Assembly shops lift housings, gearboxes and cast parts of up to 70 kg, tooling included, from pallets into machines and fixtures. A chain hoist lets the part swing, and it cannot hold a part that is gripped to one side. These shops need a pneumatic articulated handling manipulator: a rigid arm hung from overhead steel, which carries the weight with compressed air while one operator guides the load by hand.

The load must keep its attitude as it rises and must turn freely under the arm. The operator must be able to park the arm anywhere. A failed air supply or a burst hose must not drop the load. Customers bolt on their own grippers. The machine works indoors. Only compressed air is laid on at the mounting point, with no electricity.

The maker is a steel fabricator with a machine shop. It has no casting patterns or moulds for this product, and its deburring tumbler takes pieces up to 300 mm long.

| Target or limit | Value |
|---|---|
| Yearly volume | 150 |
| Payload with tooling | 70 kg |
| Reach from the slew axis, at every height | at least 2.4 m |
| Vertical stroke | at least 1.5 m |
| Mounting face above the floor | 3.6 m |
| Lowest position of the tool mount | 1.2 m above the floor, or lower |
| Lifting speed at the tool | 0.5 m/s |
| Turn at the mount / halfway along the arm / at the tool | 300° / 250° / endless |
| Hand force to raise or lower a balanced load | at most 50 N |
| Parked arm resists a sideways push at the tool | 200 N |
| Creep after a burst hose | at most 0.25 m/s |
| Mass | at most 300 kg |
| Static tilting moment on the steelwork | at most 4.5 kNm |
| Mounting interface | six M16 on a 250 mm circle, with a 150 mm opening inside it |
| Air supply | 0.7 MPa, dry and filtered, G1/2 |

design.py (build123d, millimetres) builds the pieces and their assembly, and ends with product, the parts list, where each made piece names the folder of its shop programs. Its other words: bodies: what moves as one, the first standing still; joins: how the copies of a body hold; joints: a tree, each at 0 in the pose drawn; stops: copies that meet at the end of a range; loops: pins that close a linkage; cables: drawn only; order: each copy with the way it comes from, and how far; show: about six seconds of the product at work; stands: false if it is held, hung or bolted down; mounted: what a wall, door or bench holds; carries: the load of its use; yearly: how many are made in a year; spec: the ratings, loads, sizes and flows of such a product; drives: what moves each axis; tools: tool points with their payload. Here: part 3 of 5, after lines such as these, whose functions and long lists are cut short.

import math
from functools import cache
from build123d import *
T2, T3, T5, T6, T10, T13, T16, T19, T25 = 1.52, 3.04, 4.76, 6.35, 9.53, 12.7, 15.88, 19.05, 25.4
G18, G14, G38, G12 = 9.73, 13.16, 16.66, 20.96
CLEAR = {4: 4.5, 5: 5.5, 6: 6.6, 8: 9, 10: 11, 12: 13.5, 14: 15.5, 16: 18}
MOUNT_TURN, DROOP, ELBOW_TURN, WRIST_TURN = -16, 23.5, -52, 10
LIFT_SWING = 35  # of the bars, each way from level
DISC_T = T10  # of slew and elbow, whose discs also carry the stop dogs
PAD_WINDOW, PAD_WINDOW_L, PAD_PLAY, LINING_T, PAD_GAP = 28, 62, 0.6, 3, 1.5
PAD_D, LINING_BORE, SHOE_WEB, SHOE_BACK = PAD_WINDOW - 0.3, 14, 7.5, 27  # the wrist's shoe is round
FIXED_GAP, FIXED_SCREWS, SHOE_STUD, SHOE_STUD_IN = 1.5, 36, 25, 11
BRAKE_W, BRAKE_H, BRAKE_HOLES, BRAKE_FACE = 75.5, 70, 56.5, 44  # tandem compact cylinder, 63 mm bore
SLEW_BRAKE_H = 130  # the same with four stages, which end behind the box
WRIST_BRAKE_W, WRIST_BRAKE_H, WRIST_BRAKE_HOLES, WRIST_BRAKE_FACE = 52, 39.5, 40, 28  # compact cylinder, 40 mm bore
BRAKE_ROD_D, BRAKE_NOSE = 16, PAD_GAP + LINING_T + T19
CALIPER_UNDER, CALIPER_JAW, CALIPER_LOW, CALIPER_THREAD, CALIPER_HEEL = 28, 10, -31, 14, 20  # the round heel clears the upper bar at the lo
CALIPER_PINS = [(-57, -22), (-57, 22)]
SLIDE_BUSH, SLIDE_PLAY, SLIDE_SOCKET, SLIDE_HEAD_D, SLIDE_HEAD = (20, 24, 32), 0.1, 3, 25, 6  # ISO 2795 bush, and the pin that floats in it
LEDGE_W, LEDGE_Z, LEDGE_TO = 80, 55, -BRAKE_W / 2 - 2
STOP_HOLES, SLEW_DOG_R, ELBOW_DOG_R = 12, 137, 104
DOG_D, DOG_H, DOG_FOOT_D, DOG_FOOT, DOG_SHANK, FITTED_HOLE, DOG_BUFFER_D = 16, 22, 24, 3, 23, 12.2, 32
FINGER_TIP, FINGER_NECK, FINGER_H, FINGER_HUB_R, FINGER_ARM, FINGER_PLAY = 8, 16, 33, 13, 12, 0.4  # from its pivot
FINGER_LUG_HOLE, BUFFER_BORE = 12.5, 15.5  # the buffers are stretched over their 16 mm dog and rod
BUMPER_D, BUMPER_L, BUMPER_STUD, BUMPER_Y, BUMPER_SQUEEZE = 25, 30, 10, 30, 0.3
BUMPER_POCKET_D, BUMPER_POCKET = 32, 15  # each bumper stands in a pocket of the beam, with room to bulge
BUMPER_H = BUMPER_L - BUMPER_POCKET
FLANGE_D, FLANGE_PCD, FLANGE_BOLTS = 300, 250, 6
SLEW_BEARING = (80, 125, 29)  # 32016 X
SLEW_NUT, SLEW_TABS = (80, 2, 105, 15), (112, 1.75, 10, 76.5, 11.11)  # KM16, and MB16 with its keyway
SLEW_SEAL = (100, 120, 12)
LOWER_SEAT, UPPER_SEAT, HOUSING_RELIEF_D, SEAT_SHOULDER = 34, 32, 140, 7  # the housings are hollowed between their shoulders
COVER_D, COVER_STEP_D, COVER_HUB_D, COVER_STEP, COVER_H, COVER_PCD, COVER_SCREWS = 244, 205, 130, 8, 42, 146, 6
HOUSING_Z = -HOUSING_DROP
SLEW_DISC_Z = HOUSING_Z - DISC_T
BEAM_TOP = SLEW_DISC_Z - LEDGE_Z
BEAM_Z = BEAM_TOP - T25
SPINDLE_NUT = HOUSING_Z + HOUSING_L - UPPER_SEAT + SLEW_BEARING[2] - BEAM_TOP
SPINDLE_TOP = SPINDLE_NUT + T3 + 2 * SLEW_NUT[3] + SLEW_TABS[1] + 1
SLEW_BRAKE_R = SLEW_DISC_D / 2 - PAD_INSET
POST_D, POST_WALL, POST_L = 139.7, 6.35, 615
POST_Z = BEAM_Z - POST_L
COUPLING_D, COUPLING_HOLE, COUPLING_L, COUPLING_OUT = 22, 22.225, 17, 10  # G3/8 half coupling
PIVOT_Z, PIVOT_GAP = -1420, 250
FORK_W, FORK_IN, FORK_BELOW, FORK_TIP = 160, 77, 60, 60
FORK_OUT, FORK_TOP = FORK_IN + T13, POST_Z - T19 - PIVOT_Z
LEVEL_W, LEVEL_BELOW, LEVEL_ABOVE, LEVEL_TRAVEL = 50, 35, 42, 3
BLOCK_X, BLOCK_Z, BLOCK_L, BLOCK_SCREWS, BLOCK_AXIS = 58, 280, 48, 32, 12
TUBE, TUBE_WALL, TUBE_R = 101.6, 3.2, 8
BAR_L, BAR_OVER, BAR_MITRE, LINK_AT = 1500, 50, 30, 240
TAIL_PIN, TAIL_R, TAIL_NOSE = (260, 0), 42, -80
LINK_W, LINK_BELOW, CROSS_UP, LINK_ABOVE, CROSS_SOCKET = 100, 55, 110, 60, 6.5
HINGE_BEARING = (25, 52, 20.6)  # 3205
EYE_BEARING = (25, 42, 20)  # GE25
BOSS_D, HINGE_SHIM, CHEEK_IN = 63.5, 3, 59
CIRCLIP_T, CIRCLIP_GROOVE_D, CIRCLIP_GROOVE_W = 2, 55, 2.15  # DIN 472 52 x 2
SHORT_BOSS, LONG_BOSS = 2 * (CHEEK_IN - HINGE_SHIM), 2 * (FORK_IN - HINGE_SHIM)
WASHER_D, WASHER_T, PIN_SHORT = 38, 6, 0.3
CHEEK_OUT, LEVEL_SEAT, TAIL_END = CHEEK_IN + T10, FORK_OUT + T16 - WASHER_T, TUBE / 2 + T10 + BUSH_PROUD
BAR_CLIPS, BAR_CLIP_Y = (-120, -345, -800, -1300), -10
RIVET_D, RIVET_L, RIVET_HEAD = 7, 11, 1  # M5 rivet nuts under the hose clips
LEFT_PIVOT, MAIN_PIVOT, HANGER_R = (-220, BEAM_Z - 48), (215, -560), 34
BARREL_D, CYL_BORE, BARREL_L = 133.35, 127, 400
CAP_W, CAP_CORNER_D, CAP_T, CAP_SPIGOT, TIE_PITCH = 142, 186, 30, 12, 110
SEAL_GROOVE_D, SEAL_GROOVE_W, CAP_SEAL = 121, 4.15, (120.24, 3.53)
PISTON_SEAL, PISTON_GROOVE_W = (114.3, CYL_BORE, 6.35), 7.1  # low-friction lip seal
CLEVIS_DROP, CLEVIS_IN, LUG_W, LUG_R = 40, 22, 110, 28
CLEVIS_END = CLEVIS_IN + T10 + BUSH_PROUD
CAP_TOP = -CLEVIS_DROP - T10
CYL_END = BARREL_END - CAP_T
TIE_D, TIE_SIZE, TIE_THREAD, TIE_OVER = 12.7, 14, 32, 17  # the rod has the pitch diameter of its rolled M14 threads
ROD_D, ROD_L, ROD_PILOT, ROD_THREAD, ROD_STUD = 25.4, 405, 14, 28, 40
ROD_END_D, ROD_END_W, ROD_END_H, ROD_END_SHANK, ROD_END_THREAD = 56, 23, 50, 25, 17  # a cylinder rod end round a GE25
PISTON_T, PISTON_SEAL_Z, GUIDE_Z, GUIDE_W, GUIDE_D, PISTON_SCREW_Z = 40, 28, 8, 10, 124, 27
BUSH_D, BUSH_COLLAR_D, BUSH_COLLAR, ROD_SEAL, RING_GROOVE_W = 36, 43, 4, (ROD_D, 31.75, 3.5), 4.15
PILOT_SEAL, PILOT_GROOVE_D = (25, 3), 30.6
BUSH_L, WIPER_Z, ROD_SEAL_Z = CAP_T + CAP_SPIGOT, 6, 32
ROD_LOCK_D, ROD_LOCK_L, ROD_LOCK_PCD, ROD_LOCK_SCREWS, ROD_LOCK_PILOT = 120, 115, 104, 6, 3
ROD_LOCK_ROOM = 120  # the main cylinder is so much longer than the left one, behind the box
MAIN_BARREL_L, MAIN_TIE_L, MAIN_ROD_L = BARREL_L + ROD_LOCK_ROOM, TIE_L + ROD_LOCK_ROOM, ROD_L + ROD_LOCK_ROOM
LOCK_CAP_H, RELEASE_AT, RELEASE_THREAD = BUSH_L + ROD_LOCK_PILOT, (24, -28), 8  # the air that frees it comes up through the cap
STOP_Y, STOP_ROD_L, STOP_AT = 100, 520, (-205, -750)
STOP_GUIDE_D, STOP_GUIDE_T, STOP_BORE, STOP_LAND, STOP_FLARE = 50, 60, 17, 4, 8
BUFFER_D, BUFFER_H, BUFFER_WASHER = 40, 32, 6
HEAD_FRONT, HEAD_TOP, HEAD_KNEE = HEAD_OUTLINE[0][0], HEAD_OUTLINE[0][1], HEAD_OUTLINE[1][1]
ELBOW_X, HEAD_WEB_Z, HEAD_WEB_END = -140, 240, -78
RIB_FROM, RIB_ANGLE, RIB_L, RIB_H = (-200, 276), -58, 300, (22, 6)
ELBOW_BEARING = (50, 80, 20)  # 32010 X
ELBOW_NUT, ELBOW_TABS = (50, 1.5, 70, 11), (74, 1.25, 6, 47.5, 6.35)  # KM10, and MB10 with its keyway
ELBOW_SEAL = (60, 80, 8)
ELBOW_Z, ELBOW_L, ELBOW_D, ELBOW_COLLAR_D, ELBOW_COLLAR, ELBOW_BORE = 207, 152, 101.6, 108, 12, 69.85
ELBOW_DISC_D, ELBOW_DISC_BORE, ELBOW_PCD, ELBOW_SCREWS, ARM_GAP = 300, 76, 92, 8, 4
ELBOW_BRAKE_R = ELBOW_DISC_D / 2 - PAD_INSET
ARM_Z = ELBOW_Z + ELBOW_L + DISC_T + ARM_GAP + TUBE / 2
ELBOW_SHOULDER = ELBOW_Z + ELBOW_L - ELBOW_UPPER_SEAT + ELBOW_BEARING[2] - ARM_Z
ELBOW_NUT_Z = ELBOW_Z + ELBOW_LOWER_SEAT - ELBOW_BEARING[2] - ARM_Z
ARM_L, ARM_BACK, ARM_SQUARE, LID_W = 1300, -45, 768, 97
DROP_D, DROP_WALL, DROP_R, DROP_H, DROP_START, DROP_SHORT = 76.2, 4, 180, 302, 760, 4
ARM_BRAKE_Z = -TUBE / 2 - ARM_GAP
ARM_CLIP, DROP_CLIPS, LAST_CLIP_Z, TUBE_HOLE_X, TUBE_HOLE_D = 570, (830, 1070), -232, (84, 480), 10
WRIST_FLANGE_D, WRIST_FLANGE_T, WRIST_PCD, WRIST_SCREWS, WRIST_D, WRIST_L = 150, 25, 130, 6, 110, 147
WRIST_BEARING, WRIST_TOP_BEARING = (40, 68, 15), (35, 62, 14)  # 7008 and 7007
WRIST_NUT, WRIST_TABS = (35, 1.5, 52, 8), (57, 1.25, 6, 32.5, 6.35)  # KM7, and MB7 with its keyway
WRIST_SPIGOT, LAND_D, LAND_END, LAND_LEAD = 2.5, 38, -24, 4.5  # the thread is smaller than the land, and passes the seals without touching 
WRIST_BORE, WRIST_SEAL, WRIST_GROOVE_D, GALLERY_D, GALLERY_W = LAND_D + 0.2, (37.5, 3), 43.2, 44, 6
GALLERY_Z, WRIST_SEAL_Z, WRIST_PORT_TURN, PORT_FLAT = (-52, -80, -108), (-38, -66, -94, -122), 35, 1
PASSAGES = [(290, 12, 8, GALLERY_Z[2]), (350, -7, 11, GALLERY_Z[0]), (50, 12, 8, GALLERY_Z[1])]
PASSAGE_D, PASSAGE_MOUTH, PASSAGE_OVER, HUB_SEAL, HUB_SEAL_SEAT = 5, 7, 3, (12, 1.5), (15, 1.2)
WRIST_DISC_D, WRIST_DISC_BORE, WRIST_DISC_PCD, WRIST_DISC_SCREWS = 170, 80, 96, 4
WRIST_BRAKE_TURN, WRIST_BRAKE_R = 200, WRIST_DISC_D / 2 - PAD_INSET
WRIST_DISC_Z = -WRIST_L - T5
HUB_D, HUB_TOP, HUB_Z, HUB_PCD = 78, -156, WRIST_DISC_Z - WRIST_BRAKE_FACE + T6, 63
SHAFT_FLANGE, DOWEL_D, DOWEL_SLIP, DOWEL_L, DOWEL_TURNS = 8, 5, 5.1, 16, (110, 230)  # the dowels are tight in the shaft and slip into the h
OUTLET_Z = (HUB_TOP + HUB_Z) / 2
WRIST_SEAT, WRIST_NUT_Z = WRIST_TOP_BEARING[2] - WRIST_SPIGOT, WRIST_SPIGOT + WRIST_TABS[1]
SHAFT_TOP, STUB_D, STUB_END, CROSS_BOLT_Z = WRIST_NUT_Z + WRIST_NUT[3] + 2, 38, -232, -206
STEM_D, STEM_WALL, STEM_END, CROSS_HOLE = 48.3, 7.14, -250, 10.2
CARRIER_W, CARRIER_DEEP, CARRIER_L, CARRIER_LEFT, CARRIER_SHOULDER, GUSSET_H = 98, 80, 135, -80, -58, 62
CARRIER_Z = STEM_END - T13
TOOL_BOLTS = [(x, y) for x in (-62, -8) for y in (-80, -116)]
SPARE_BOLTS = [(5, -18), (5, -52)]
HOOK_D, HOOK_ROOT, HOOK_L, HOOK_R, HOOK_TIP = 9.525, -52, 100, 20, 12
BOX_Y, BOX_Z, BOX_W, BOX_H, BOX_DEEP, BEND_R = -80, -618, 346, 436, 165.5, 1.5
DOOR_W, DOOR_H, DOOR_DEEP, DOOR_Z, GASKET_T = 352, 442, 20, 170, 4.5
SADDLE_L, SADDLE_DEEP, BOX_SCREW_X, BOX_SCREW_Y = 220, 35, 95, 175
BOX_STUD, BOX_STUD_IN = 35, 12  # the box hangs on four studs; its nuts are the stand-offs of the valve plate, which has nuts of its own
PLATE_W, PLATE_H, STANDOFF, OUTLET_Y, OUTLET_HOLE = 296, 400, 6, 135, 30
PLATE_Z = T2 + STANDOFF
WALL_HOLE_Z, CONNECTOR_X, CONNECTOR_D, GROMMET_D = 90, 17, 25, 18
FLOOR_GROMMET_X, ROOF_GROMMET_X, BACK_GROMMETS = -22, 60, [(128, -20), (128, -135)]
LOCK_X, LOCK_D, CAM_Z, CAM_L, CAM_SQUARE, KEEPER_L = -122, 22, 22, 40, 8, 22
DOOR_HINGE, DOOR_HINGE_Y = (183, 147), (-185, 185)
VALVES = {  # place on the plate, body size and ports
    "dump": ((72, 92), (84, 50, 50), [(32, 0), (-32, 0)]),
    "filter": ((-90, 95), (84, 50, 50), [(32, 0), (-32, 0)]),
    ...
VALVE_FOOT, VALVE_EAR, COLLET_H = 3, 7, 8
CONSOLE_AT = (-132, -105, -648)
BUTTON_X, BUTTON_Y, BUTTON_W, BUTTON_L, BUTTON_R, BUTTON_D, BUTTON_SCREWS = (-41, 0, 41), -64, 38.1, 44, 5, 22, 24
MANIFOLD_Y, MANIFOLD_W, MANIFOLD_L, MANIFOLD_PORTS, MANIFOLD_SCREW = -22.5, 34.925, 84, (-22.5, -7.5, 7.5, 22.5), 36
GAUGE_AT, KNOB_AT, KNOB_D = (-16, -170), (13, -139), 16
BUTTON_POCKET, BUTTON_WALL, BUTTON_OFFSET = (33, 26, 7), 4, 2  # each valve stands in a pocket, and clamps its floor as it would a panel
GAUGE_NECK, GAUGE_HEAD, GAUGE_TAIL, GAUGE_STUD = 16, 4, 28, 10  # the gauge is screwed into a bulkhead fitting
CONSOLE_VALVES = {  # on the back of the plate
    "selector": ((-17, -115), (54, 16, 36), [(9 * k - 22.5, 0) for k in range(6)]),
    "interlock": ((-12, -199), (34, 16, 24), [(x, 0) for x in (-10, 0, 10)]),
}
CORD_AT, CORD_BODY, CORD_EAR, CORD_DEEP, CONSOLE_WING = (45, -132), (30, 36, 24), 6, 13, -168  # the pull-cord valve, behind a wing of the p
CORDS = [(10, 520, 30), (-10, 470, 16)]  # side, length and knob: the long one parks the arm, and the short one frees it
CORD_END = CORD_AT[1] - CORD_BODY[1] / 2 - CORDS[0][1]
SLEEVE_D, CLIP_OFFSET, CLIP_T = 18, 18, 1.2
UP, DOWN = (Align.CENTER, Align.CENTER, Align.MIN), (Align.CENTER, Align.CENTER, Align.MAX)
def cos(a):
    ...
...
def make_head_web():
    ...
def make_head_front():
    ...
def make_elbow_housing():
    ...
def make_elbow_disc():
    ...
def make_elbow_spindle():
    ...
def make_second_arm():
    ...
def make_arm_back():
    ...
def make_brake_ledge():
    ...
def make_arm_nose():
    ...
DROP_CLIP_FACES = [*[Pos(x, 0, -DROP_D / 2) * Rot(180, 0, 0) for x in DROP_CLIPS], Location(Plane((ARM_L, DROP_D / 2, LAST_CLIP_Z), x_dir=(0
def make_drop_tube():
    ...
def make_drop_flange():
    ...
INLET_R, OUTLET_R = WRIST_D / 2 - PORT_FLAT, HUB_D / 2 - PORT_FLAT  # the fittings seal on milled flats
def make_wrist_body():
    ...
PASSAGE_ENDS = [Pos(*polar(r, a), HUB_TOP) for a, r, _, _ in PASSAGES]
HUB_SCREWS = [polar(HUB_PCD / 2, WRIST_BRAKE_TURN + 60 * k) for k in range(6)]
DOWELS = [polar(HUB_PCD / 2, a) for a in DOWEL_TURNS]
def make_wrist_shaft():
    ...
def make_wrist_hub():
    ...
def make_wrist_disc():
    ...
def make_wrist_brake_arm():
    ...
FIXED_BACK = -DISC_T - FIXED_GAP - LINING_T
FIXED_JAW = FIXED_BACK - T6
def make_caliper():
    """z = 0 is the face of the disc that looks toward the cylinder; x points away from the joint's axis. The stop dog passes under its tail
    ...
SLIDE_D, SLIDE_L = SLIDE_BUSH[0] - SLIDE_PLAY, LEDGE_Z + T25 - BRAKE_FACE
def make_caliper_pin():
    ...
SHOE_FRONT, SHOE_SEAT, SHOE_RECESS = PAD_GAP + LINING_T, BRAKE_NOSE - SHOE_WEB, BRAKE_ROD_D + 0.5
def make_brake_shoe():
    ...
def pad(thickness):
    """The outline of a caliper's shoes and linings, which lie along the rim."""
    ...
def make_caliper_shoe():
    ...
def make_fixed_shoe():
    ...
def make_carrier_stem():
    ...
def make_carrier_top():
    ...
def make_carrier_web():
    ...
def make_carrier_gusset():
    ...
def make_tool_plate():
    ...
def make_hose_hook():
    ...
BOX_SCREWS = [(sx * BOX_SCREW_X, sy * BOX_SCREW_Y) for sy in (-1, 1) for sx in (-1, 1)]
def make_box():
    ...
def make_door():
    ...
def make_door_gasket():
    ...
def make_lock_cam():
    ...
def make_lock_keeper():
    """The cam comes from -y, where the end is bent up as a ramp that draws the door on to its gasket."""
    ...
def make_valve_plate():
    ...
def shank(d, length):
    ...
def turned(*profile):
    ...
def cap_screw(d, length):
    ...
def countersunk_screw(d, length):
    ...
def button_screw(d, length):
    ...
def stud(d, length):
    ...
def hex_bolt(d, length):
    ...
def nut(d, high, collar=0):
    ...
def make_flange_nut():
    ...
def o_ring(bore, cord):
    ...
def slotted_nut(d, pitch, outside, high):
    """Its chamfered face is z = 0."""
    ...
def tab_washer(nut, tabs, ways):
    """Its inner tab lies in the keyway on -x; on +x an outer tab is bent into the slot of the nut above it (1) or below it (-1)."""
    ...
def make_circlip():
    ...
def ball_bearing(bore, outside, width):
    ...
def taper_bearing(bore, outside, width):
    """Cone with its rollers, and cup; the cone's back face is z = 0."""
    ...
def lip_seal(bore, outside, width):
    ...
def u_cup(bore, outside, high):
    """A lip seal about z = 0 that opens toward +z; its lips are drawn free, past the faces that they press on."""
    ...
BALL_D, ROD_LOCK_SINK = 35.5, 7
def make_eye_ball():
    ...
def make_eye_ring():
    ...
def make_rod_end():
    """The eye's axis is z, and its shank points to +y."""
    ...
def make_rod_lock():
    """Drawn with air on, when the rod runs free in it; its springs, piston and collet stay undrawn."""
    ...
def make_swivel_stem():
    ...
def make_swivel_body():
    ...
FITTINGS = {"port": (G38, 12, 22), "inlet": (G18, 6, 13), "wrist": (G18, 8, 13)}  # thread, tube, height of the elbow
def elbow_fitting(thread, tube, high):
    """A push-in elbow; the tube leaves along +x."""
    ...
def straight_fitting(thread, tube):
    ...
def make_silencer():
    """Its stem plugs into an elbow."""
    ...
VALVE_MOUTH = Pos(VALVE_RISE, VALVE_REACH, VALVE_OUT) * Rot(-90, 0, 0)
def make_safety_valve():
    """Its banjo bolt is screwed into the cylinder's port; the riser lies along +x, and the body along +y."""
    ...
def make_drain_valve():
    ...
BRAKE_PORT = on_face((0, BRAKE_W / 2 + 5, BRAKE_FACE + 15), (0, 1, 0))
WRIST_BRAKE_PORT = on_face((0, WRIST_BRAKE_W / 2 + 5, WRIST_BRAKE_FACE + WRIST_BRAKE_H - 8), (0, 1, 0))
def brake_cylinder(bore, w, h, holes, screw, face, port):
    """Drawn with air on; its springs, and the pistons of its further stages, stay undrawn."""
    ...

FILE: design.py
def brake_piston(bore, face):
    return turned((8, BRAKE_NOSE), (BRAKE_ROD_D, BRAKE_NOSE), (BRAKE_ROD_D, face + 16), (bore - 0.1, face + 16), (bore - 0.1, face + 26), (0, face + 26), (0, BRAKE_NOSE + 13), (8, BRAKE_NOSE + 13))


def make_bumper():
    return turned(*shank(6, BUMPER_STUD), (6, 0), (BUMPER_D, 0), (BUMPER_D, BUMPER_L, 1), (0, BUMPER_L))


def make_rivet_nut():  # without the bulge that it sets behind the wall
    return turned((5, -RIVET_L), (RIVET_D, -RIVET_L, 0.5), (RIVET_D, 0), (10, 0), (10, RIVET_HEAD), (5.4, RIVET_HEAD), (5.4, -4), (5, -4))


def make_hose_clip():
    with BuildPart() as p:
        with BuildSketch(Plane.YZ):
            with Locations((-7, 0)):
                Rectangle(CLIP_OFFSET + 7, CLIP_T, align=Align.MIN)
            with Locations((CLIP_OFFSET, SLEEVE_D / 2 + CLIP_T + 0.3)):
                Circle(SLEEVE_D / 2 + CLIP_T + 0.2)
                Circle(SLEEVE_D / 2 + 0.2, mode=Mode.SUBTRACT)
        extrude(amount=7, both=True)
        Hole(CLEAR[5] / 2)
    return p.part


def valve(name):
    """A valve body on its foot, with push-in ports on the front."""
    _, (w, h, deep), ports = {**VALVES, **CONSOLE_VALVES}[name]
    with BuildPart() as p:
        Box(w + 2 * VALVE_EAR + 11, min(h, 24), VALVE_FOOT, align=UP)
        with BuildSketch():
            RectangleRounded(w, h, 4)
        extrude(amount=deep)
        with GridLocations(w + 2 * VALVE_EAR, 0, 2, 1):
            Hole(CLEAR[5] / 2)
        with Locations(*[(x, y, deep) for x, y in ports]):
            Cylinder(7 if name in VALVES else 4, COLLET_H, align=UP)
        if name in ("filter", "limit", "dump"):  # bonnet and knob
            with Locations(on_face((0, h / 2, deep / 2), (0, 1, 0))):
                Cone(22, 14, 22, align=UP)
                Cylinder(16, 42, align=UP)
        if name in ("filter", "relay", "dump"):  # bowl, or the silencer of the exhaust
            with Locations(on_face((0, -h / 2, deep / 2), (0, -1, 0))):
                Cylinder(*((22, 85) if name == "filter" else (12, 50)), align=UP)
        if name in ("filter", "dump"):  # 40 mm gauge
            with Locations((0, 0, deep)):
                Cylinder(20, 14, align=UP)
    return p.part


def make_cord_valve():
    """Its foot is z = 0; the tubes enter from -y, and the cords hang along +y."""
    w, h, deep = CORD_BODY
    with BuildPart() as p:
        Box(14, h + 4 * CORD_EAR, VALVE_FOOT, align=UP)
        with GridLocations(0, h + 2 * CORD_EAR, 1, 2):
            Hole(CLEAR[5] / 2)
        Box(w, h, deep, align=UP)
        for x, length, d in CORDS:
            with Locations(on_face((x, -h / 2, CORD_DEEP), (0, -1, 0))):
                Cylinder(4, COLLET_H, align=UP)
            with Locations(on_face((x, h / 2, CORD_DEEP), (0, 1, 0))):
                Cylinder(1.5, length, align=UP)
            with Locations(on_face((x, h / 2 + length, CORD_DEEP), (0, 1, 0))):
                Cylinder(d / 2, 30, align=DOWN)
    return p.part


def grommet(d, bore, wall):
    """It is pushed into a hole of d toward +z, and its barb snaps behind the wall."""
    return turned((bore, -2.5), (d + 4, -2.5, 1), (d + 4, 0), (d, 0), (d, wall), (d + 1.6, wall), (d - 1, wall + 3), (bore, wall + 3))


def make_tube_connector():
    return turned((19, -14), (CONNECTOR_D, -14, 0.8), (CONNECTOR_D, 0), (34, 0), (34, 10, 1), (28, 10), (28, 34, 3), (19, 34))


def panel_nut(d, outside, high):
    return turned(*ring(d, outside, 0, high, 0.8))


def hinge_half(lower):
    """A weld-on bullet hinge along z; +x points away from the box, and +y toward its back."""
    with BuildPart() as p:
        revolve(half_section([(0, -26), (12, -26, 3), (12, 0), (6, 0), (6, 18, 1), (0, 18)] if lower else [(6.1, 0), (12, 0), (12, 26, 3), (0, 26), (0, 20), (6.1, 20)]), Axis.Z)
        if lower:
            with Locations((BOX_W / 2 - DOOR_HINGE[0], 0, -23)):
                Box(7, 6, 22, align=Align.MIN)
        else:
            with Locations((DOOR_W / 2 - DOOR_HINGE[0], -14, 1)):
                Box(3.5, 13, 22, align=Align.MIN)
    return p.part


def make_lock_body():
    return turned((12.1, -4), (30, -4, 1.5), (30, 0), (LOCK_D, 0), (LOCK_D, 14, 0.8), (12.1, 14))


def make_lock_knob():
    with BuildPart() as p:
        revolve(half_section([(0, -10), (20, -10, 2), (20, -4.05), (12, -4.05), (12, 14.05), (16, 14.05), (16, CAM_Z), (0, CAM_Z)]), Axis.Z)
        with BuildSketch(Plane.XY.offset(-6)):
            SlotOverall(40, 8)
        extrude(amount=-18)
        with Locations((0, 0, CAM_Z)):
            Box(CAM_SQUARE, CAM_SQUARE, T3 - 0.3, align=UP)
        with Locations((0, 0, CAM_Z + T3)):
            bored(5, 12)
    return p.part


def panel_valve(outline, deep, neck, length, stem=0):
    """A valve behind a panel at z = 0, with a threaded neck and the stem of its knob."""
    with BuildPart() as p:
        with BuildSketch():
            RectangleRounded(*outline)
        extrude(amount=-deep)
        Cylinder(neck / 2, length, align=UP)
        if stem:
            Cylinder(4, length + stem, align=UP)
            with Locations((4, 0, length + 1)):
                Box(2, 8, stem, align=UP, mode=Mode.SUBTRACT)
    return p.part


def knob(d, high):
    """It is pushed on an 8 mm stem with a flat."""
    with BuildPart() as p:
        revolve(half_section([(7.92, 0), (d, 0, 1), (d, high, 4), (0, high), (0, 12), (7.92, 12)]), Axis.Z)
        with Locations((4, 0)):
            Box(2, 8, 12, align=UP)
    return p.part


def button_head(d, high):
    return turned((BUTTON_D, 0), (30, 0), (30, high - 10), (d, high - 10), (d, high, 4), (0, high), (0, 9), (BUTTON_D, 9))


def make_gauge():
    return turned(*shank(G18, GAUGE_STUD), (G18, 0), (40, 0, 1), (40, 14, 1), (36, 14), (36, 12.5), (0, 12.5))


def make_indicator():
    return turned(*shank(5, 4), (5, 0), (14, 0), (14, 7, 3), (0, 7))


# ---------------------------------------------------------------- places
STAND, FLIP = Rot(90, 0, 0), Rot(180, 0, 0)  # STAND turns a piece's +z toward -y
TOP = Pos(0, 0, BAR_L * sin(DROOP) - PIVOT_Z - ARM_Z + DROP_H - CONSOLE_AT[2] - CORD_END)  # the end of the console's long cord is z = 0; in use the flange hangs about 3.6 m up
MOUNT = TOP * Rot(0, 0, MOUNT_TURN)
HOUSING = MOUNT * Pos(0, 0, HOUSING_Z)
SLEW_DISC = MOUNT * Pos(0, 0, SLEW_DISC_Z)
SPINDLE = TOP * Pos(0, 0, BEAM_TOP)
FORK = TOP * Pos(0, 0, PIVOT_Z)
LOWER, UPPER = FORK * Rot(0, -DROOP, 0), FORK * Pos(0, 0, PIVOT_GAP) * Rot(0, -DROOP, 0)
LINK = FORK * Pos(-LINK_AT * cos(DROOP), 0, -LINK_AT * sin(DROOP))
HEAD = FORK * Pos(-BAR_L * cos(DROOP), 0, -BAR_L * sin(DROOP))
CROSS = LINK * Pos(0, 0, PIVOT_GAP + CROSS_UP)
TAIL = Pos((LOWER * Pos(TAIL_PIN[0], 0, TAIL_PIN[1])).position)
ELBOW = HEAD * Pos(ELBOW_X, 0, ELBOW_Z)
ELBOW_DISC = ELBOW * Pos(0, 0, ELBOW_L)
ARM = HEAD * Pos(ELBOW_X, 0, ARM_Z) * Rot(0, 0, ELBOW_TURN)
DROP = ARM * Pos(ARM_L, 0, -DROP_H)
WRIST = Pos(DROP.position) * Rot(0, 0, WRIST_TURN)
WRIST_DISC = DROP * Pos(0, 0, -WRIST_L) * FLIP
WRIST_ARM = WRIST * Rot(0, 0, WRIST_BRAKE_TURN) * Pos(0, 0, HUB_Z) * FLIP
CARRIER = WRIST * Pos(0, T10 - CARRIER_DEEP / 2, CARRIER_Z) * STAND
HOOK = WRIST * Pos(HOOK_ROOT, (T10 - CARRIER_DEEP) / 2, CARRIER_Z + CARRIER_SHOULDER + HOOK_D / 2)
CONSOLE = WRIST * Pos(CONSOLE_AT) * STAND
CONSOLE_BACK = CONSOLE * Pos(0, 0, -T6)
BUTTONS = [CONSOLE * Pos(x, BUTTON_Y, BUTTON_W / 2) * Rot(-90, 0, 0) for x in BUTTON_X]
BUTTON_SEATS = [button * Pos(0, -BUTTON_OFFSET, -BUTTON_L / 2) * FLIP for button in BUTTONS]
GAUGE = CONSOLE * Pos(*GAUGE_AT, T2)
MANIFOLD = CONSOLE_BACK * Pos(0, MANIFOLD_Y, -MANIFOLD_W / 2)
MANIFOLD_ENDS = [MANIFOLD * Pos(x, s * MANIFOLD_W / 2, 0) * Rot(-90 * s, 0, 0) for s in (1, -1) for x in MANIFOLD_PORTS]
BOX = TOP * Pos(0, BOX_Y, BOX_Z) * STAND
DOOR = BOX * Pos(0, 0, DOOR_Z) * FLIP
LOCK = DOOR * Pos(LOCK_X, 0) * Rot(0, 0, -90)  # unlatched; a quarter turn puts the cam behind its keeper
DOOR_HINGES = [Pos((BOX * Pos(DOOR_HINGE[0], y, DOOR_HINGE[1])).position) for y in DOOR_HINGE_Y]
PLATE = BOX * Pos(0, 0, PLATE_Z + T6)
VALVE_SEATS = {**{name: PLATE * Pos(VALVES[name][0]) for name in VALVES}, **{name: CONSOLE_BACK * Pos(CONSOLE_VALVES[name][0]) * FLIP for name in CONSOLE_VALVES}}
CONNECTOR = BOX * on_face((CONNECTOR_X, -BOX_H / 2, WALL_HOLE_Z), (0, -1, 0))
GROMMETS = [BOX * on_face((FLOOR_GROMMET_X, -BOX_H / 2, WALL_HOLE_Z), (0, 1, 0)), BOX * on_face((ROOF_GROMMET_X, BOX_H / 2, WALL_HOLE_Z), (0, -1, 0)),
            *[BOX * Pos(place) for place in BACK_GROMMETS]]
OUTLET = TOP * radial(POST_D / 2 + COUPLING_OUT, -90, BOX_Z + OUTLET_Y)

# The six ball-bearing hinges, lower before upper: at the fork, the links and the head
HINGES = [place * Pos(0, 0, z) for place in (FORK, LINK, HEAD) for z in (0, PIVOT_GAP)]
BOSS_ENDS = [length / 2 for length in (LONG_BOSS, SHORT_BOSS, SHORT_BOSS) for _ in range(2)]
LEDGES = [TOP * Pos(SLEW_BRAKE_R, 0, SLEW_DISC_Z) * FLIP, ARM * Rot(0, 0, 180) * Pos(ELBOW_BRAKE_R, 0, ARM_BRAKE_Z)]
CALIPER_DROPS = (FIXED_GAP, 0)  # the slew caliper rests on the disc with its fixed lining; that of the elbow hangs on the heads of its pins
CALIPERS = [ledge * Pos(0, 0, drop) for ledge, drop in zip(LEDGES, CALIPER_DROPS)]
BRAKES = [*CALIPERS, WRIST * Rot(0, 0, WRIST_BRAKE_TURN) * Pos(WRIST_BRAKE_R, 0, WRIST_DISC_Z) * FLIP]
BRAKE_PORTS = [brake * port for brake, port in zip(BRAKES, (BRAKE_PORT, BRAKE_PORT, WRIST_BRAKE_PORT))]
SLIDES = [caliper * Pos(*place, BRAKE_FACE) for caliper in CALIPERS for place in CALIPER_PINS]
SLIDE_SEATS = [ledge * Pos(*place, LEDGE_Z + T25) for ledge in LEDGES for place in CALIPER_PINS]
DOGS = [SLEW_DISC * Pos(SLEW_DOG_R, 0) * FLIP, ELBOW_DISC * Pos(ELBOW_DOG_R, 0, DISC_T)]
FINGER = TOP * Pos(-SLEW_DOG_R, 0, BEAM_TOP + BUMPER_H) * Rot(0, 0, 90) * STAND
FINGER_LUGS = [FINGER * turn * Pos(0, 0, T19 / 2 + FINGER_PLAY) for turn in (Rot(0, 180, 0), Pos())]
RIVETS = [*[UPPER * Pos(x, BAR_CLIP_Y, -TUBE / 2) * FLIP for x in BAR_CLIPS], ARM * Pos(ARM_CLIP, 0, -TUBE / 2) * FLIP, *[ARM * face for face in DROP_CLIP_FACES]]
CLIPS = [place * Pos(0, 0, RIVET_HEAD) for place in RIVETS]


def hung(pivot, eye, turn):
    """A cylinder's place on its pivot, pointing at the eye; and the distance to that eye."""
    dx, dz = eye.position.X - pivot[0], TOP.position.Z + pivot[1] - eye.position.Z
    return TOP * Pos(pivot[0], 0, pivot[1]) * Rot(0, -math.degrees(math.atan2(dx, dz)), 0) * Rot(0, 0, turn), math.hypot(dx, dz)


def from_cross_pin(point, angle):
    """How far a point on the post lies beside and above the cross pin, with the bars raised so far above level."""
    return point[0] + LINK_AT * cos(angle), point[1] - PIVOT_Z - PIVOT_GAP - CROSS_UP - LINK_AT * sin(angle)


def left_span(angle):
    """From the left cylinder's pivot to its eye."""
    return math.hypot(*from_cross_pin(LEFT_PIVOT, angle))


def stop_span(angle, side):
    """From the stop rod's eye to the face of a buffer that just meets the guide from below (-1) or from above (1)."""
    beside, above = from_cross_pin(STOP_AT, angle)
    span = math.hypot(beside, above)
    return span + side * (STOP_GUIDE_T / 2 * span + (BUFFER_D / 2 - 1) * abs(beside)) / above


(LEFT, LEFT_SPAN), (MAIN, MAIN_SPAN) = hung(LEFT_PIVOT, CROSS, 0), hung(MAIN_PIVOT, TAIL, 180)
CYLINDERS = [LEFT, MAIN]
PIVOTS = [Pos(c.position) for c in CYLINDERS]
EYES = [LEFT * Pos(0, 0, -LEFT_SPAN), MAIN * Pos(0, 0, -MAIN_SPAN)]
RODS = [eye * Pos(0, 0, ROD_END_H) for eye in EYES]
PISTONS = [rod * Pos(0, 0, length - ROD_PILOT) for rod, length in zip(RODS, (ROD_L, MAIN_ROD_L))]
CYL_ENDS = (CYL_END, CYL_END - ROD_LOCK_ROOM)
FRONT_CAPS = [c * Pos(0, 0, end) for c, end in zip(CYLINDERS, CYL_ENDS)]
ROD_LOCK = FRONT_CAPS[1] * Pos(0, 0, LOCK_CAP_H)
RELEASE_ELBOW = FRONT_CAPS[1] * Pos(RELEASE_PORT.position) * STAND
REAR_CAPS = [c * Pos(0, 0, CAP_TOP) * Rot(0, 180, 0) for c in CYLINDERS]
TIES = [cap * Pos(sx * TIE_PITCH / 2, sy * TIE_PITCH / 2) for cap in FRONT_CAPS for sx in (-1, 1) for sy in (-1, 1)]
TIE_SPANS = [-CLEVIS_DROP - end for end in CYL_ENDS for _ in range(4)]
# Ports: left rod side (working), left cap side (silencer), main rod side (silencer), main cap side (working)
PORTS = [c * Pos(0, -CAP_W / 2, z) * STAND * Rot(0, 0, turn) for c, end in zip(CYLINDERS, CYL_ENDS) for z, turn in ((end + CAP_T / 2, 90), (CAP_TOP - CAP_T / 2, -90))]
WORKING_PORTS, VENT_PORTS = PORTS[::3], PORTS[1:3]
HOSE_ELBOWS = [port * VALVE_MOUTH * Rot(0, 0, turn) for port, turn in zip(WORKING_PORTS, (0, 90))]
STOP_LINE, STOP_SPAN = hung(STOP_AT, CROSS, 0)
STOP_EYE, GUIDE = STOP_LINE * Pos(0, STOP_Y, -STOP_SPAN), TOP * Pos(STOP_AT[0], STOP_Y, STOP_AT[1])
BRACKET = GUIDE * Rot(0, 0, BRACKET_TURN)
NUT_H, THIN_H, ROD_END_GRIP = 14.8, 8, ROD_END_THREAD - 1
BUFFERS = [STOP_EYE * Pos(0, 0, stop_span(LIFT_SWING, -1)) * FLIP, STOP_EYE * Pos(0, 0, stop_span(-LIFT_SWING, 1))]  # +z points away from the guide


def mouth(place, kind):
    """Where the tube leaves an elbow; +z points along the tube."""
    _, tube, high = FITTINGS[kind]
    return place * Pos(2 * tube + 2, 0, high) * Rot(0, 90, 0)


WRIST_INLETS = [DROP * Rot(0, 0, WRIST_PORT_TURN) * Pos(INLET_R, 0, z) * Rot(0, 90, 0) * Rot(0, 0, 90) for z in GALLERY_Z]
WRIST_OUTLETS = [WRIST * Rot(0, 0, a) * Pos(OUTLET_R, 0, OUTLET_Z) * Rot(0, 90, 0) for a, *_ in PASSAGES]


def sides(place, y):
    """The near and the far side of a hinge, each with +z outward."""
    return [place * Rot(0, 0, turn) * Pos(0, -y, 0) * STAND for turn in (0, 180)]


def pair(place, y, thickness):
    """Two plates with the same outline, their inner faces at y from the middle."""
    return [place * Pos(0, -y, 0) * STAND, place * Pos(0, y + thickness, 0) * STAND]


def circle(place, pcd, count, z):
    return [place * Pos(*polar(pcd / 2, k * 360 / count), z) for k in range(count)]


def square(place, pitch):
    return [place * Pos(sx * pitch / 2, sy * pitch / 2) for sx in (-1, 1) for sy in (-1, 1)]


PIN_ENDS = [end for place, seat in zip([*HINGES, *PIVOTS, TAIL], [LEVEL_SEAT] * 2 + [CHEEK_OUT] * 4 + [CLEVIS_END] * 2 + [TAIL_END]) for end in sides(place, seat)]
PIN_ENDS += sides(CROSS, CROSS_SEAT)[1:]
BLOCKS = [side * Pos(0, BLOCK_Z) * Rot(0, 0, turn) * Pos(BLOCK_X, 0) for side in sides(FORK, FORK_OUT) for turn in (0, 180)]
LEVELLERS = [block * Pos(0, 0, BLOCK_AXIS) * Rot(0, 90, 0) for block in BLOCKS]
SLEW_SEATS = [HOUSING * Pos(0, 0, LOWER_SEAT - SLEW_BEARING[2]), SPINDLE * Pos(0, 0, SPINDLE_NUT) * FLIP]

ELBOW_SEATS = [ARM * Pos(0, 0, ELBOW_NUT_Z), ARM * Pos(0, 0, ELBOW_SHOULDER) * FLIP]
ELBOW_LOCK = ARM * Pos(0, 0, ELBOW_NUT_Z - T3) * FLIP


def at(places, piece, z=0):
    return [place * Pos(0, 0, z) * piece for place in places]


if __name__ == "__main__":
    slew_cone, slew_cup = taper_bearing(*SLEW_BEARING)
    elbow_cone, elbow_cup = taper_bearing(*ELBOW_BEARING)
    hinge_inner, hinge_outer = ball_bearing(*HINGE_BEARING)
    wrist_inner, wrist_outer = ball_bearing(*WRIST_BEARING)
    top_inner, top_outer = ball_bearing(*WRIST_TOP_BEARING)
    hinge_seats = [side for place, end in zip(HINGES, BOSS_ENDS) for side in sides(place, end)]
    port_elbow, ball = elbow_fitting(*FITTINGS["port"]), make_eye_ball()
    assembly = Compound(children=[
        MOUNT * Pos(0, 0, -T19) * make_mounting_flange(),  # Mounting flange-1
        HOUSING * make_slew_housing(),  # Slew housing-1
        *at(circle(MOUNT * Pos(0, 0, -T19) * FLIP, FLANGE_PCD, FLANGE_BOLTS, 0), turned(*ring(17, 30, 0, 3, 0.2))),  # Mounting washer
        *at(circle(MOUNT * Pos(0, 0, -T19) * FLIP, FLANGE_PCD, FLANGE_BOLTS, 3), hex_bolt(16, 50)),  # Mounting bolt
        *at(SLEW_SEATS, slew_cup),  # Slew bearing cup
        *at(SLEW_SEATS, slew_cone),  # Slew bearing cone
        SLEW_DISC * make_slew_disc(),  # Slew disc-1
        SLEW_DISC * make_seal_cover(),  # Seal cover-1
        SLEW_DISC * Pos(0, 0, -COVER_H) * lip_seal(*SLEW_SEAL),  # Slew seal-1
        *at(circle(SLEW_DISC * FLIP, COVER_PCD, COVER_SCREWS, 2 * COVER_STEP), cap_screw(8, 40)),  # Cover screw
        *at(DOGS, make_stop_dog()),  # Stop dog
        *at([dog * FLIP for dog in DOGS], nut(12, 10.8), DISC_T),  # Dog nut, thread lock
        DOGS[1] * turned(*ring(BUFFER_BORE, DOG_BUFFER_D, DOG_FOOT, DOG_H, 0.5)),  # Dog buffer-1
        SPINDLE * make_slew_spindle(),  # Slew spindle-1
        SPINDLE * Pos(0, 0, SPINDLE_NUT) * make_slew_grease_ring(),  # Slew grease ring-1
        *at([SPINDLE * Pos(0, 0, k * (SLEW_NUT[3] + SLEW_TABS[1])) for k in range(2)], slotted_nut(*SLEW_NUT), SPINDLE_NUT + T3),  # Slew nut
        SPINDLE * Pos(0, 0, SPINDLE_NUT + T3 + SLEW_NUT[3]) * tab_washer(SLEW_NUT, SLEW_TABS, (1, -1)),  # Slew tab washer-1
        SPINDLE * Pos(0, 0, SPINDLE_TOP) * make_swivel_stem(),  # Swivel stem-1
        SPINDLE * Pos(0, 0, SPINDLE_TOP) * make_swivel_body(),  # Swivel body-1
        TOP * Pos(0, 0, BEAM_Z) * make_beam(),  # Beam-1
        *at(FINGER_LUGS, make_finger_lug()),  # Finger lug
        FINGER * Pos(0, 0, -T19 / 2) * make_stop_finger(),  # Stop finger-1
        FINGER_LUGS[0] * Pos(0, 0, T10) * cap_screw(12, 55),  # Finger bolt-1
        FINGER_LUGS[1] * Pos(0, 0, T10) * nut(12, 10.8, 3.6),  # Finger nut-1
        *at([TOP * Pos(-SLEW_DOG_R, s * BUMPER_Y) for s in (-1, 1)], make_bumper(), BEAM_TOP - BUMPER_POCKET),  # Bumper
        PIVOTS[0] * Pos(0, T16 / 2) * STAND * make_left_hanger(),  # Left hanger-1
        PIVOTS[1] * Pos(0, T16 / 2) * STAND * make_main_hanger(),  # Main hanger-1
        TOP * Pos(0, 0, POST_Z) * make_post(),  # Post-1
        OUTLET * turned(*ring(G38, COUPLING_D, -COUPLING_L, 0, 0.5)),  # Outlet coupling-1
        *at([TOP * Pos(0, 0, BOX_Z + s * BOX_SCREW_Y) for s in (-1, 1)], make_box_saddle(), -T13 / 2),  # Box saddle
        TOP * Pos(0, 0, POST_Z - T19) * make_fork_base(),  # Fork base-1
        TOP * Pos(0, 0, POST_Z - T19) * FLIP * make_drain_valve(),  # Drain valve-1
        *at(sides(FORK, FORK_IN), make_fork_plate()),  # Fork plate
        *at(sides(FORK, FORK_OUT), make_levelling_bar()),  # Levelling bar
        *at(BLOCKS, make_levelling_block()),  # Levelling block
        *at([block * Pos(0, s * BLOCK_SCREWS / 2) for block in BLOCKS for s in (-1, 1)], cap_screw(8, 35), T25),  # Block screw
        *at(LEVELLERS, hex_bolt(12, 55), LEVEL_W / 2 + 55 - BLOCK_X),  # Levelling screw
        *at(LEVELLERS, nut(12, 6), T19 / 2),  # Levelling nut
        LOWER * make_lower_bar(),  # Lower bar-1
        UPPER * make_upper_bar(),  # Upper bar-1
        *at([LOWER * on_face((BAR_OVER, 0, 0), (1, 0, 0)), UPPER * on_face((BAR_OVER, 0, 0), (1, 0, 0)), UPPER * on_face((-BAR_L - BAR_OVER, 0, 0), (-1, 0, 0))], make_bar_lid()),  # Bar lid
        LOWER * Location(BAR_END) * make_mitre_lid(),  # Mitre lid-1
        *at(pair(LOWER, TUBE / 2, T10), make_tail_plate()),  # Tail plate
        *at([hinge * STAND for hinge in HINGES[:2]], make_long_boss()),  # Long boss
        *at([hinge * STAND for hinge in HINGES[2:]], make_short_boss()),  # Short boss
        *at(hinge_seats, make_circlip(), -HINGE_BEARING[2] - CIRCLIP_T),  # Circlip
        *at(hinge_seats, hinge_outer, -HINGE_BEARING[2]),  # Hinge outer ring
        *at(hinge_seats, hinge_inner, -HINGE_BEARING[2]),  # Hinge inner ring
        *at(hinge_seats[:4], make_fork_bush()),  # Fork bush
        *at(hinge_seats[4:8], make_hinge_spacer()),  # Hinge spacer
        *at(hinge_seats[8:], make_head_bush()),  # Head bush
        *at([hinge * STAND for hinge in HINGES[:2]], make_long_sleeve()),  # Long sleeve
        *at([hinge * STAND for hinge in HINGES[2:]], make_short_sleeve()),  # Short sleeve
        *at([hinge * STAND for hinge in HINGES[:2]], make_fork_pin()),  # Fork pin
        *at([hinge * STAND for hinge in HINGES[2:]], make_hinge_pin()),  # Hinge pin
        *at([pivot * STAND for pivot in PIVOTS], make_clevis_pin()),  # Clevis pin
        TAIL * STAND * make_tail_pin(),  # Tail pin-1
        sides(CROSS, 0)[1] * make_cross_pin(),  # Cross pin-1
        *at(PIN_ENDS, make_end_washer()),  # End washer
        *at(PIN_ENDS, countersunk_screw(8, 25), WASHER_T),  # Pin screw
        *at([side for pivot in PIVOTS for side in sides(pivot, EYE_BEARING[2] / 2)], make_clevis_bush()),  # Clevis bush
        *at(sides(TAIL, EYE_BEARING[2] / 2), make_tail_bush()),  # Tail bush
        sides(CROSS, CROSS_COLLAR)[0] * make_cross_spacer(),  # Cross spacer-1
        sides(CROSS, CHEEK_OUT)[1] * make_stop_spacer(),  # Stop spacer-1
        sides(LINK, CHEEK_IN)[0] * make_link(),  # Link-1
        sides(LINK, CHEEK_IN)[1] * make_far_link(),  # Far link-1
        *at([pivot * STAND for pivot in PIVOTS], make_eye_ring()),  # Pivot ring
        *at([pivot * STAND for pivot in PIVOTS], ball),  # Pivot ball
        *at(CYLINDERS, make_clevis_plate(), CAP_TOP),  # Clevis plate
        *at([side for c in CYLINDERS for side in sides(c, CLEVIS_IN)], make_clevis_lug()),  # Clevis lug
        *at(REAR_CAPS, make_rear_cap()),  # Rear cap
        FRONT_CAPS[0] * make_front_cap(),  # Front cap-1
        FRONT_CAPS[1] * make_lock_cap(),  # Lock cap-1
        FRONT_CAPS[0] * Pos(0, 0, CAP_T) * make_barrel(),  # Barrel-1
        FRONT_CAPS[1] * Pos(0, 0, CAP_T) * make_main_barrel(),  # Main barrel-1
        ROD_LOCK * make_rod_lock(),  # Rod lock-1
        ROD_LOCK * Pos(*RELEASE_AT, -HUB_SEAL_SEAT[1] / 2) * o_ring(*HUB_SEAL),  # Release seal-1
        *at(circle(ROD_LOCK, ROD_LOCK_PCD, ROD_LOCK_SCREWS, ROD_LOCK_L - ROD_LOCK_SINK), cap_screw(6, 120)),  # Rod lock screw
        RELEASE_ELBOW * elbow_fitting(*FITTINGS["inlet"]),  # Release elbow-1
        *at([*FRONT_CAPS, *REAR_CAPS], o_ring(*CAP_SEAL), CAP_SEAL_Z),  # Cap seal
        *at(FRONT_CAPS, make_rod_bush()),  # Rod bush
        *at(FRONT_CAPS, u_cup(*ROD_SEAL), ROD_SEAL_Z),  # Rod seal
        *at([place * FLIP for place in FRONT_CAPS], u_cup(*ROD_SEAL), -WIPER_Z),  # Rod wiper
        *at(TIES[:4], make_tie_rod(), -TIE_OVER),  # Tie rod
        *at(TIES[4:], make_main_tie_rod(), -TIE_OVER),  # Main tie rod
        *at([end for tie, span in zip(TIES, TIE_SPANS) for end in (tie * Pos(0, 0, span), tie * FLIP)], nut(TIE_SIZE, 12.8)),  # Tie nut
        *at(PISTONS, make_piston()),  # Piston
        *at([piston * Pos(0, 0, PISTON_SEAL_Z) * turn for piston, turn in zip(PISTONS, (FLIP, Pos()))], u_cup(*PISTON_SEAL)),  # Piston seal
        *at(PISTONS, turned(*ring(GUIDE_D, CYL_BORE - 0.08, 0.05, GUIDE_W - 0.05)), GUIDE_Z),  # Guide ring
        *at(PISTONS, o_ring(*PILOT_SEAL), ROD_PILOT / 2),  # Pilot seal
        *at(PISTONS, cap_screw(12, 35), PISTON_SCREW_Z),  # Piston screw
        RODS[0] * make_piston_rod(),  # Piston rod-1
        RODS[1] * make_main_piston_rod(),  # Main piston rod-1
        *at([rod * FLIP for rod in RODS], stud(16, ROD_STUD), ROD_END_GRIP),  # Rod stud
        *at([eye * STAND for eye in (*EYES, STOP_EYE)], make_rod_end()),  # Rod end
        *at([eye * STAND for eye in (*EYES, STOP_EYE)], ball),  # Rod end ball
        BRACKET * STAND * Pos(0, 0, -T10 / 2) * make_stop_bracket(),  # Stop bracket-1
        GUIDE * make_stop_guide(),  # Stop guide-1
        STOP_EYE * Pos(0, 0, ROD_END_H - ROD_END_GRIP + STOP_ROD_L) * stud(16, STOP_ROD_L),  # Stop rod-1
        *at(BUFFERS, turned(*ring(BUFFER_BORE, BUFFER_D, 0, BUFFER_H, 1))),  # Stop buffer
        *at(BUFFERS, turned(*ring(17, BUFFER_D, 0, BUFFER_WASHER)), BUFFER_H),  # Stop washer
        *at(BUFFERS, nut(16, NUT_H), BUFFER_H + BUFFER_WASHER),  # Stop nut
        *at([STOP_EYE * Pos(0, 0, ROD_END_H), *[place * Pos(0, 0, BUFFER_H + BUFFER_WASHER + NUT_H) for place in BUFFERS]], nut(16, THIN_H)),  # Stop lock nut
        *at(VENT_PORTS, port_elbow),  # Port elbow
        *at([mouth(port, "port") for port in VENT_PORTS], make_silencer()),  # Silencer
        *at(WORKING_PORTS, make_safety_valve()),  # Safety valve
        *at(HOSE_ELBOWS, port_elbow),  # Hose elbow
        *at(pair(HEAD, CHEEK_IN, T10), make_head_plate()),  # Head plate
        *at([HEAD * Pos(RIB_FROM[0], s * CHEEK_OUT, RIB_FROM[1]) * Rot(0, -RIB_ANGLE, 0) * Rot(90 - 90 * s, 0, 0) * Pos(0, 0, -T10 / 2) for s in (-1, 1)], make_head_rib()),  # Head rib
        HEAD * Pos(ELBOW_X, 0, HEAD_TOP) * make_head_top(),  # Head top-1
        HEAD * Pos(ELBOW_X, 0, HEAD_WEB_Z) * make_head_web(),  # Head web-1
        HEAD * Pos(HEAD_FRONT, 0, (HEAD_TOP + HEAD_KNEE) / 2) * Rot(0, 90, 0) * make_head_front(),  # Head front-1
        ELBOW * make_elbow_housing(),  # Elbow housing-1
        *at(ELBOW_SEATS, elbow_cup),  # Elbow bearing cup
        *at(ELBOW_SEATS, elbow_cone),  # Elbow bearing cone
        ELBOW_DISC * FLIP * lip_seal(*ELBOW_SEAL),  # Elbow seal-1
        ELBOW_DISC * make_elbow_disc(),  # Elbow disc-1
        *at(circle(ELBOW_DISC, ELBOW_PCD, ELBOW_SCREWS, DISC_T), countersunk_screw(6, 20)),  # Elbow disc screw
        ARM * make_elbow_spindle(),  # Elbow spindle-1
        ARM * Pos(0, 0, ELBOW_NUT_Z - T3) * make_elbow_grease_ring(),  # Elbow grease ring-1
        ELBOW_LOCK * tab_washer(ELBOW_NUT, ELBOW_TABS, (1,)),  # Elbow tab washer-1
        ELBOW_LOCK * Pos(0, 0, ELBOW_TABS[1]) * slotted_nut(*ELBOW_NUT),  # Elbow nut-1
        ARM * make_second_arm(),  # Second arm-1
        ARM * Pos(ARM_BACK, 0, 0) * Rot(0, -90, 0) * make_arm_back(),  # Arm back-1
        LEDGES[1] * Pos(0, 0, LEDGE_Z) * make_brake_ledge(),  # Brake ledge-1
        ARM * Pos(ARM_SQUARE, 0, 0) * Rot(0, 90, 0) * make_arm_nose(),  # Arm nose-1
        ARM * make_drop_tube(),  # Drop tube-1
        DROP * make_drop_flange(),  # Drop flange-1
        DROP * make_wrist_body(),  # Wrist body-1
        *at(circle(DROP * FLIP, WRIST_PCD, WRIST_SCREWS, WRIST_FLANGE_T), cap_screw(8, 45)),  # Wrist screw
        DROP * Pos(0, 0, -WRIST_L) * wrist_outer,  # Wrist outer ring-1
        DROP * Pos(0, 0, -WRIST_L) * wrist_inner,  # Wrist inner ring-1
        DROP * Pos(0, 0, -WRIST_SEAT) * top_outer,  # Wrist top outer ring-1
        DROP * Pos(0, 0, -WRIST_SEAT) * top_inner,  # Wrist top inner ring-1
        *at([DROP * Pos(0, 0, z) for z in WRIST_SEAL_Z], o_ring(*WRIST_SEAL)),  # Wrist seal
        *at(WRIST_INLETS, elbow_fitting(*FITTINGS["inlet"])),  # Inlet elbow
        *at(WRIST_OUTLETS, elbow_fitting(*FITTINGS["wrist"])),  # Wrist elbow
        WRIST_DISC * make_wrist_disc(),  # Wrist disc-1
        *at(circle(WRIST_DISC, WRIST_DISC_PCD, WRIST_DISC_SCREWS, T5), countersunk_screw(5, 16)),  # Disc screw
        WRIST * make_wrist_shaft(),  # Wrist shaft-1
        WRIST * Pos(0, 0, WRIST_SPIGOT) * tab_washer(WRIST_NUT, WRIST_TABS, (1,)),  # Wrist tab washer-1
        WRIST * Pos(0, 0, WRIST_NUT_Z) * slotted_nut(*WRIST_NUT),  # Wrist nut-1
        *at([WRIST * Pos(place) for place in DOWELS], turned(*ring(0, DOWEL_D, 0, DOWEL_L, 0.5)), HUB_TOP + SHAFT_FLANGE - 1 - DOWEL_L),  # Hub dowel
        WRIST * make_wrist_hub(),  # Wrist hub-1
        *at([WRIST * place for place in PASSAGE_ENDS], o_ring(*HUB_SEAL), -HUB_SEAL_SEAT[1] / 2),  # Hub seal
        WRIST_ARM * make_wrist_brake_arm(),  # Wrist brake arm-1
        *at([WRIST * Pos(*place, HUB_Z) * FLIP for place in HUB_SCREWS], cap_screw(6, 30), T6),  # Hub screw
        *at(CALIPERS, make_caliper()),  # Caliper
        *at(SLIDE_SEATS, turned(*ring(SLIDE_BUSH[0], SLIDE_BUSH[1] + 0.04, -SLIDE_BUSH[2], 0, 0.5))),  # Caliper bush
        *at(SLIDES, make_caliper_pin()),  # Caliper pin
        *at(SLIDES, cap_screw(10, 60), SLIDE_L + SLIDE_HEAD),  # Caliper screw
        BRAKES[0] * brake_cylinder(63, BRAKE_W, SLEW_BRAKE_H, BRAKE_HOLES, 6, BRAKE_FACE, BRAKE_PORT),  # Slew brake cylinder-1
        BRAKES[0] * brake_piston(63, BRAKE_FACE),  # Slew brake piston-1
        BRAKES[1] * brake_cylinder(63, BRAKE_W, BRAKE_H, BRAKE_HOLES, 6, BRAKE_FACE, BRAKE_PORT),  # Brake cylinder-1
        BRAKES[1] * brake_piston(63, BRAKE_FACE),  # Brake piston-1
        BRAKES[2] * brake_cylinder(40, WRIST_BRAKE_W, WRIST_BRAKE_H, WRIST_BRAKE_HOLES, 5, WRIST_BRAKE_FACE, WRIST_BRAKE_PORT),  # Wrist brake cylinder-1
        BRAKES[2] * brake_piston(40, WRIST_BRAKE_FACE),  # Wrist brake piston-1
        *at(BRAKE_PORTS[::2], straight_fitting(G18, 8)),  # Brake fitting
        *at(CALIPERS, make_caliper_shoe(), SHOE_FRONT),  # Caliper shoe
        *at(CALIPERS, stud(8, SHOE_STUD), BRAKE_NOSE + SHOE_STUD_IN),  # Shoe stud
        *at(CALIPERS, make_fixed_shoe(), FIXED_JAW),  # Fixed shoe
        *at([brake * Pos(0, s * FIXED_SCREWS / 2, CALIPER_LOW) * FLIP for brake in CALIPERS for s in (-1, 1)], cap_screw(6, 16)),  # Fixed shoe screw
        *at([brake * Pos(0, 0, z) for z in (PAD_GAP, FIXED_BACK) for brake in CALIPERS], pad(LINING_T)),  # Brake lining
        BRAKES[2] * make_brake_shoe(),  # Brake shoe-1
        BRAKES[2] * Pos(0, 0, SHOE_SEAT) * FLIP * cap_screw(8, 16),  # Shoe screw-1
        BRAKES[2] * turned(*ring(LINING_BORE, PAD_D, PAD_GAP, SHOE_FRONT)),  # Wrist lining-1
        *at(square(BRAKES[0], BRAKE_HOLES), cap_screw(6, 140), BRAKE_FACE + SLEW_BRAKE_H),  # Slew brake screw
        *at(square(BRAKES[1], BRAKE_HOLES), cap_screw(6, 80), BRAKE_FACE + BRAKE_H),  # Brake screw
        *at(square(BRAKES[2], WRIST_BRAKE_HOLES), cap_screw(5, 45), WRIST_BRAKE_FACE + WRIST_BRAKE_H),  # Wrist brake screw
        WRIST * Pos(0, 0, STEM_END) * make_carrier_stem(),  # Carrier stem-1
        WRIST * Pos(0, -STEM_D / 2, CROSS_BOLT_Z) * Rot(0, 0, 180) * Pos(0, -STEM_D, 0) * STAND * cap_screw(10, 65),  # Cross bolt-1
        WRIST * Pos(0, -STEM_D / 2, CROSS_BOLT_Z) * STAND * nut(10, 8.4, 3),  # Cross nut-1
        WRIST * Pos(0, 0, CARRIER_Z) * make_carrier_top(),  # Carrier top-1
        CARRIER * make_carrier_web(),  # Carrier web-1
        *at([CARRIER * Pos(s * (CARRIER_W / 2 - 8), 0) * Rot(0, 90, 0) for s in (-1, 1)], make_carrier_gusset(), -T6 / 2),  # Carrier gusset
        CARRIER * Pos(0, 0, T10) * make_tool_plate(),  # Tool plate-1
        *at([CARRIER * Pos(place) for place in TOOL_BOLTS], hex_bolt(8, 20), 2 * T10),  # Carrier bolt
        *at([CARRIER * Pos(place) for place in SPARE_BOLTS], hex_bolt(8, 10), T10),  # Spare bolt
        HOOK * make_hose_hook(),  # Hose hook-1
        *at(RIVETS, make_rivet_nut()),  # Rivet nut
        *at(CLIPS, make_hose_clip()),  # Hose clip
        *at(CLIPS, button_screw(5, 12), CLIP_T),  # Clip screw
        BOX * make_box(),  # Box-1
        BOX * Pos(T2 - BOX_W / 2, 0, DOOR_Z - CAM_Z + 0.1) * make_lock_keeper(),  # Lock keeper-1
        *at(DOOR_HINGES, hinge_half(True)),  # Box hinge
        *at(DOOR_HINGES, hinge_half(False)),  # Door hinge
        DOOR * make_door(),  # Door-1
        DOOR * Pos(0, 0, T2) * make_door_gasket(),  # Door gasket-1
        LOCK * make_lock_body(),  # Lock body-1
        LOCK * make_lock_knob(),  # Lock knob-1
        LOCK * Pos(0, 0, T2) * panel_nut(LOCK_D, 30, 5),  # Lock nut-1
        LOCK * Pos(0, 0, CAM_Z) * make_lock_cam(),  # Lock cam-1
        LOCK * Pos(0, 0, CAM_Z + T3) * button_screw(5, 10),  # Cam screw-1
        OUTLET * straight_fitting(G38, 12),  # Reservoir fitting-1

        *at([BOX * Pos(place) for place in BOX_SCREWS], stud(6, BOX_STUD), BOX_STUD - BOX_STUD_IN),  # Box stud
        *at([BOX * Pos(place) for place in BOX_SCREWS], make_flange_nut(), T2),  # Box nut
        BOX * Pos(0, 0, PLATE_Z) * make_valve_plate(),  # Valve plate-1
        *at([PLATE * Pos(place) for place in BOX_SCREWS], make_flange_nut()),  # Plate nut
        VALVE_SEATS["dump"] * valve("dump"),  # Dump valve-1
        VALVE_SEATS["filter"] * valve("filter"),  # Filter regulator-1
        VALVE_SEATS["manifold"] * valve("manifold"),  # Air manifold-1
        VALVE_SEATS["supply"] * valve("supply"),  # Supply valve-1
        VALVE_SEATS["pilot"] * valve("pilot"),  # Pilot valve-1
        VALVE_SEATS["limit"] * valve("limit"),  # Balance regulator-1
        VALVE_SEATS["relay"] * valve("relay"),  # Pneumatic relay-1
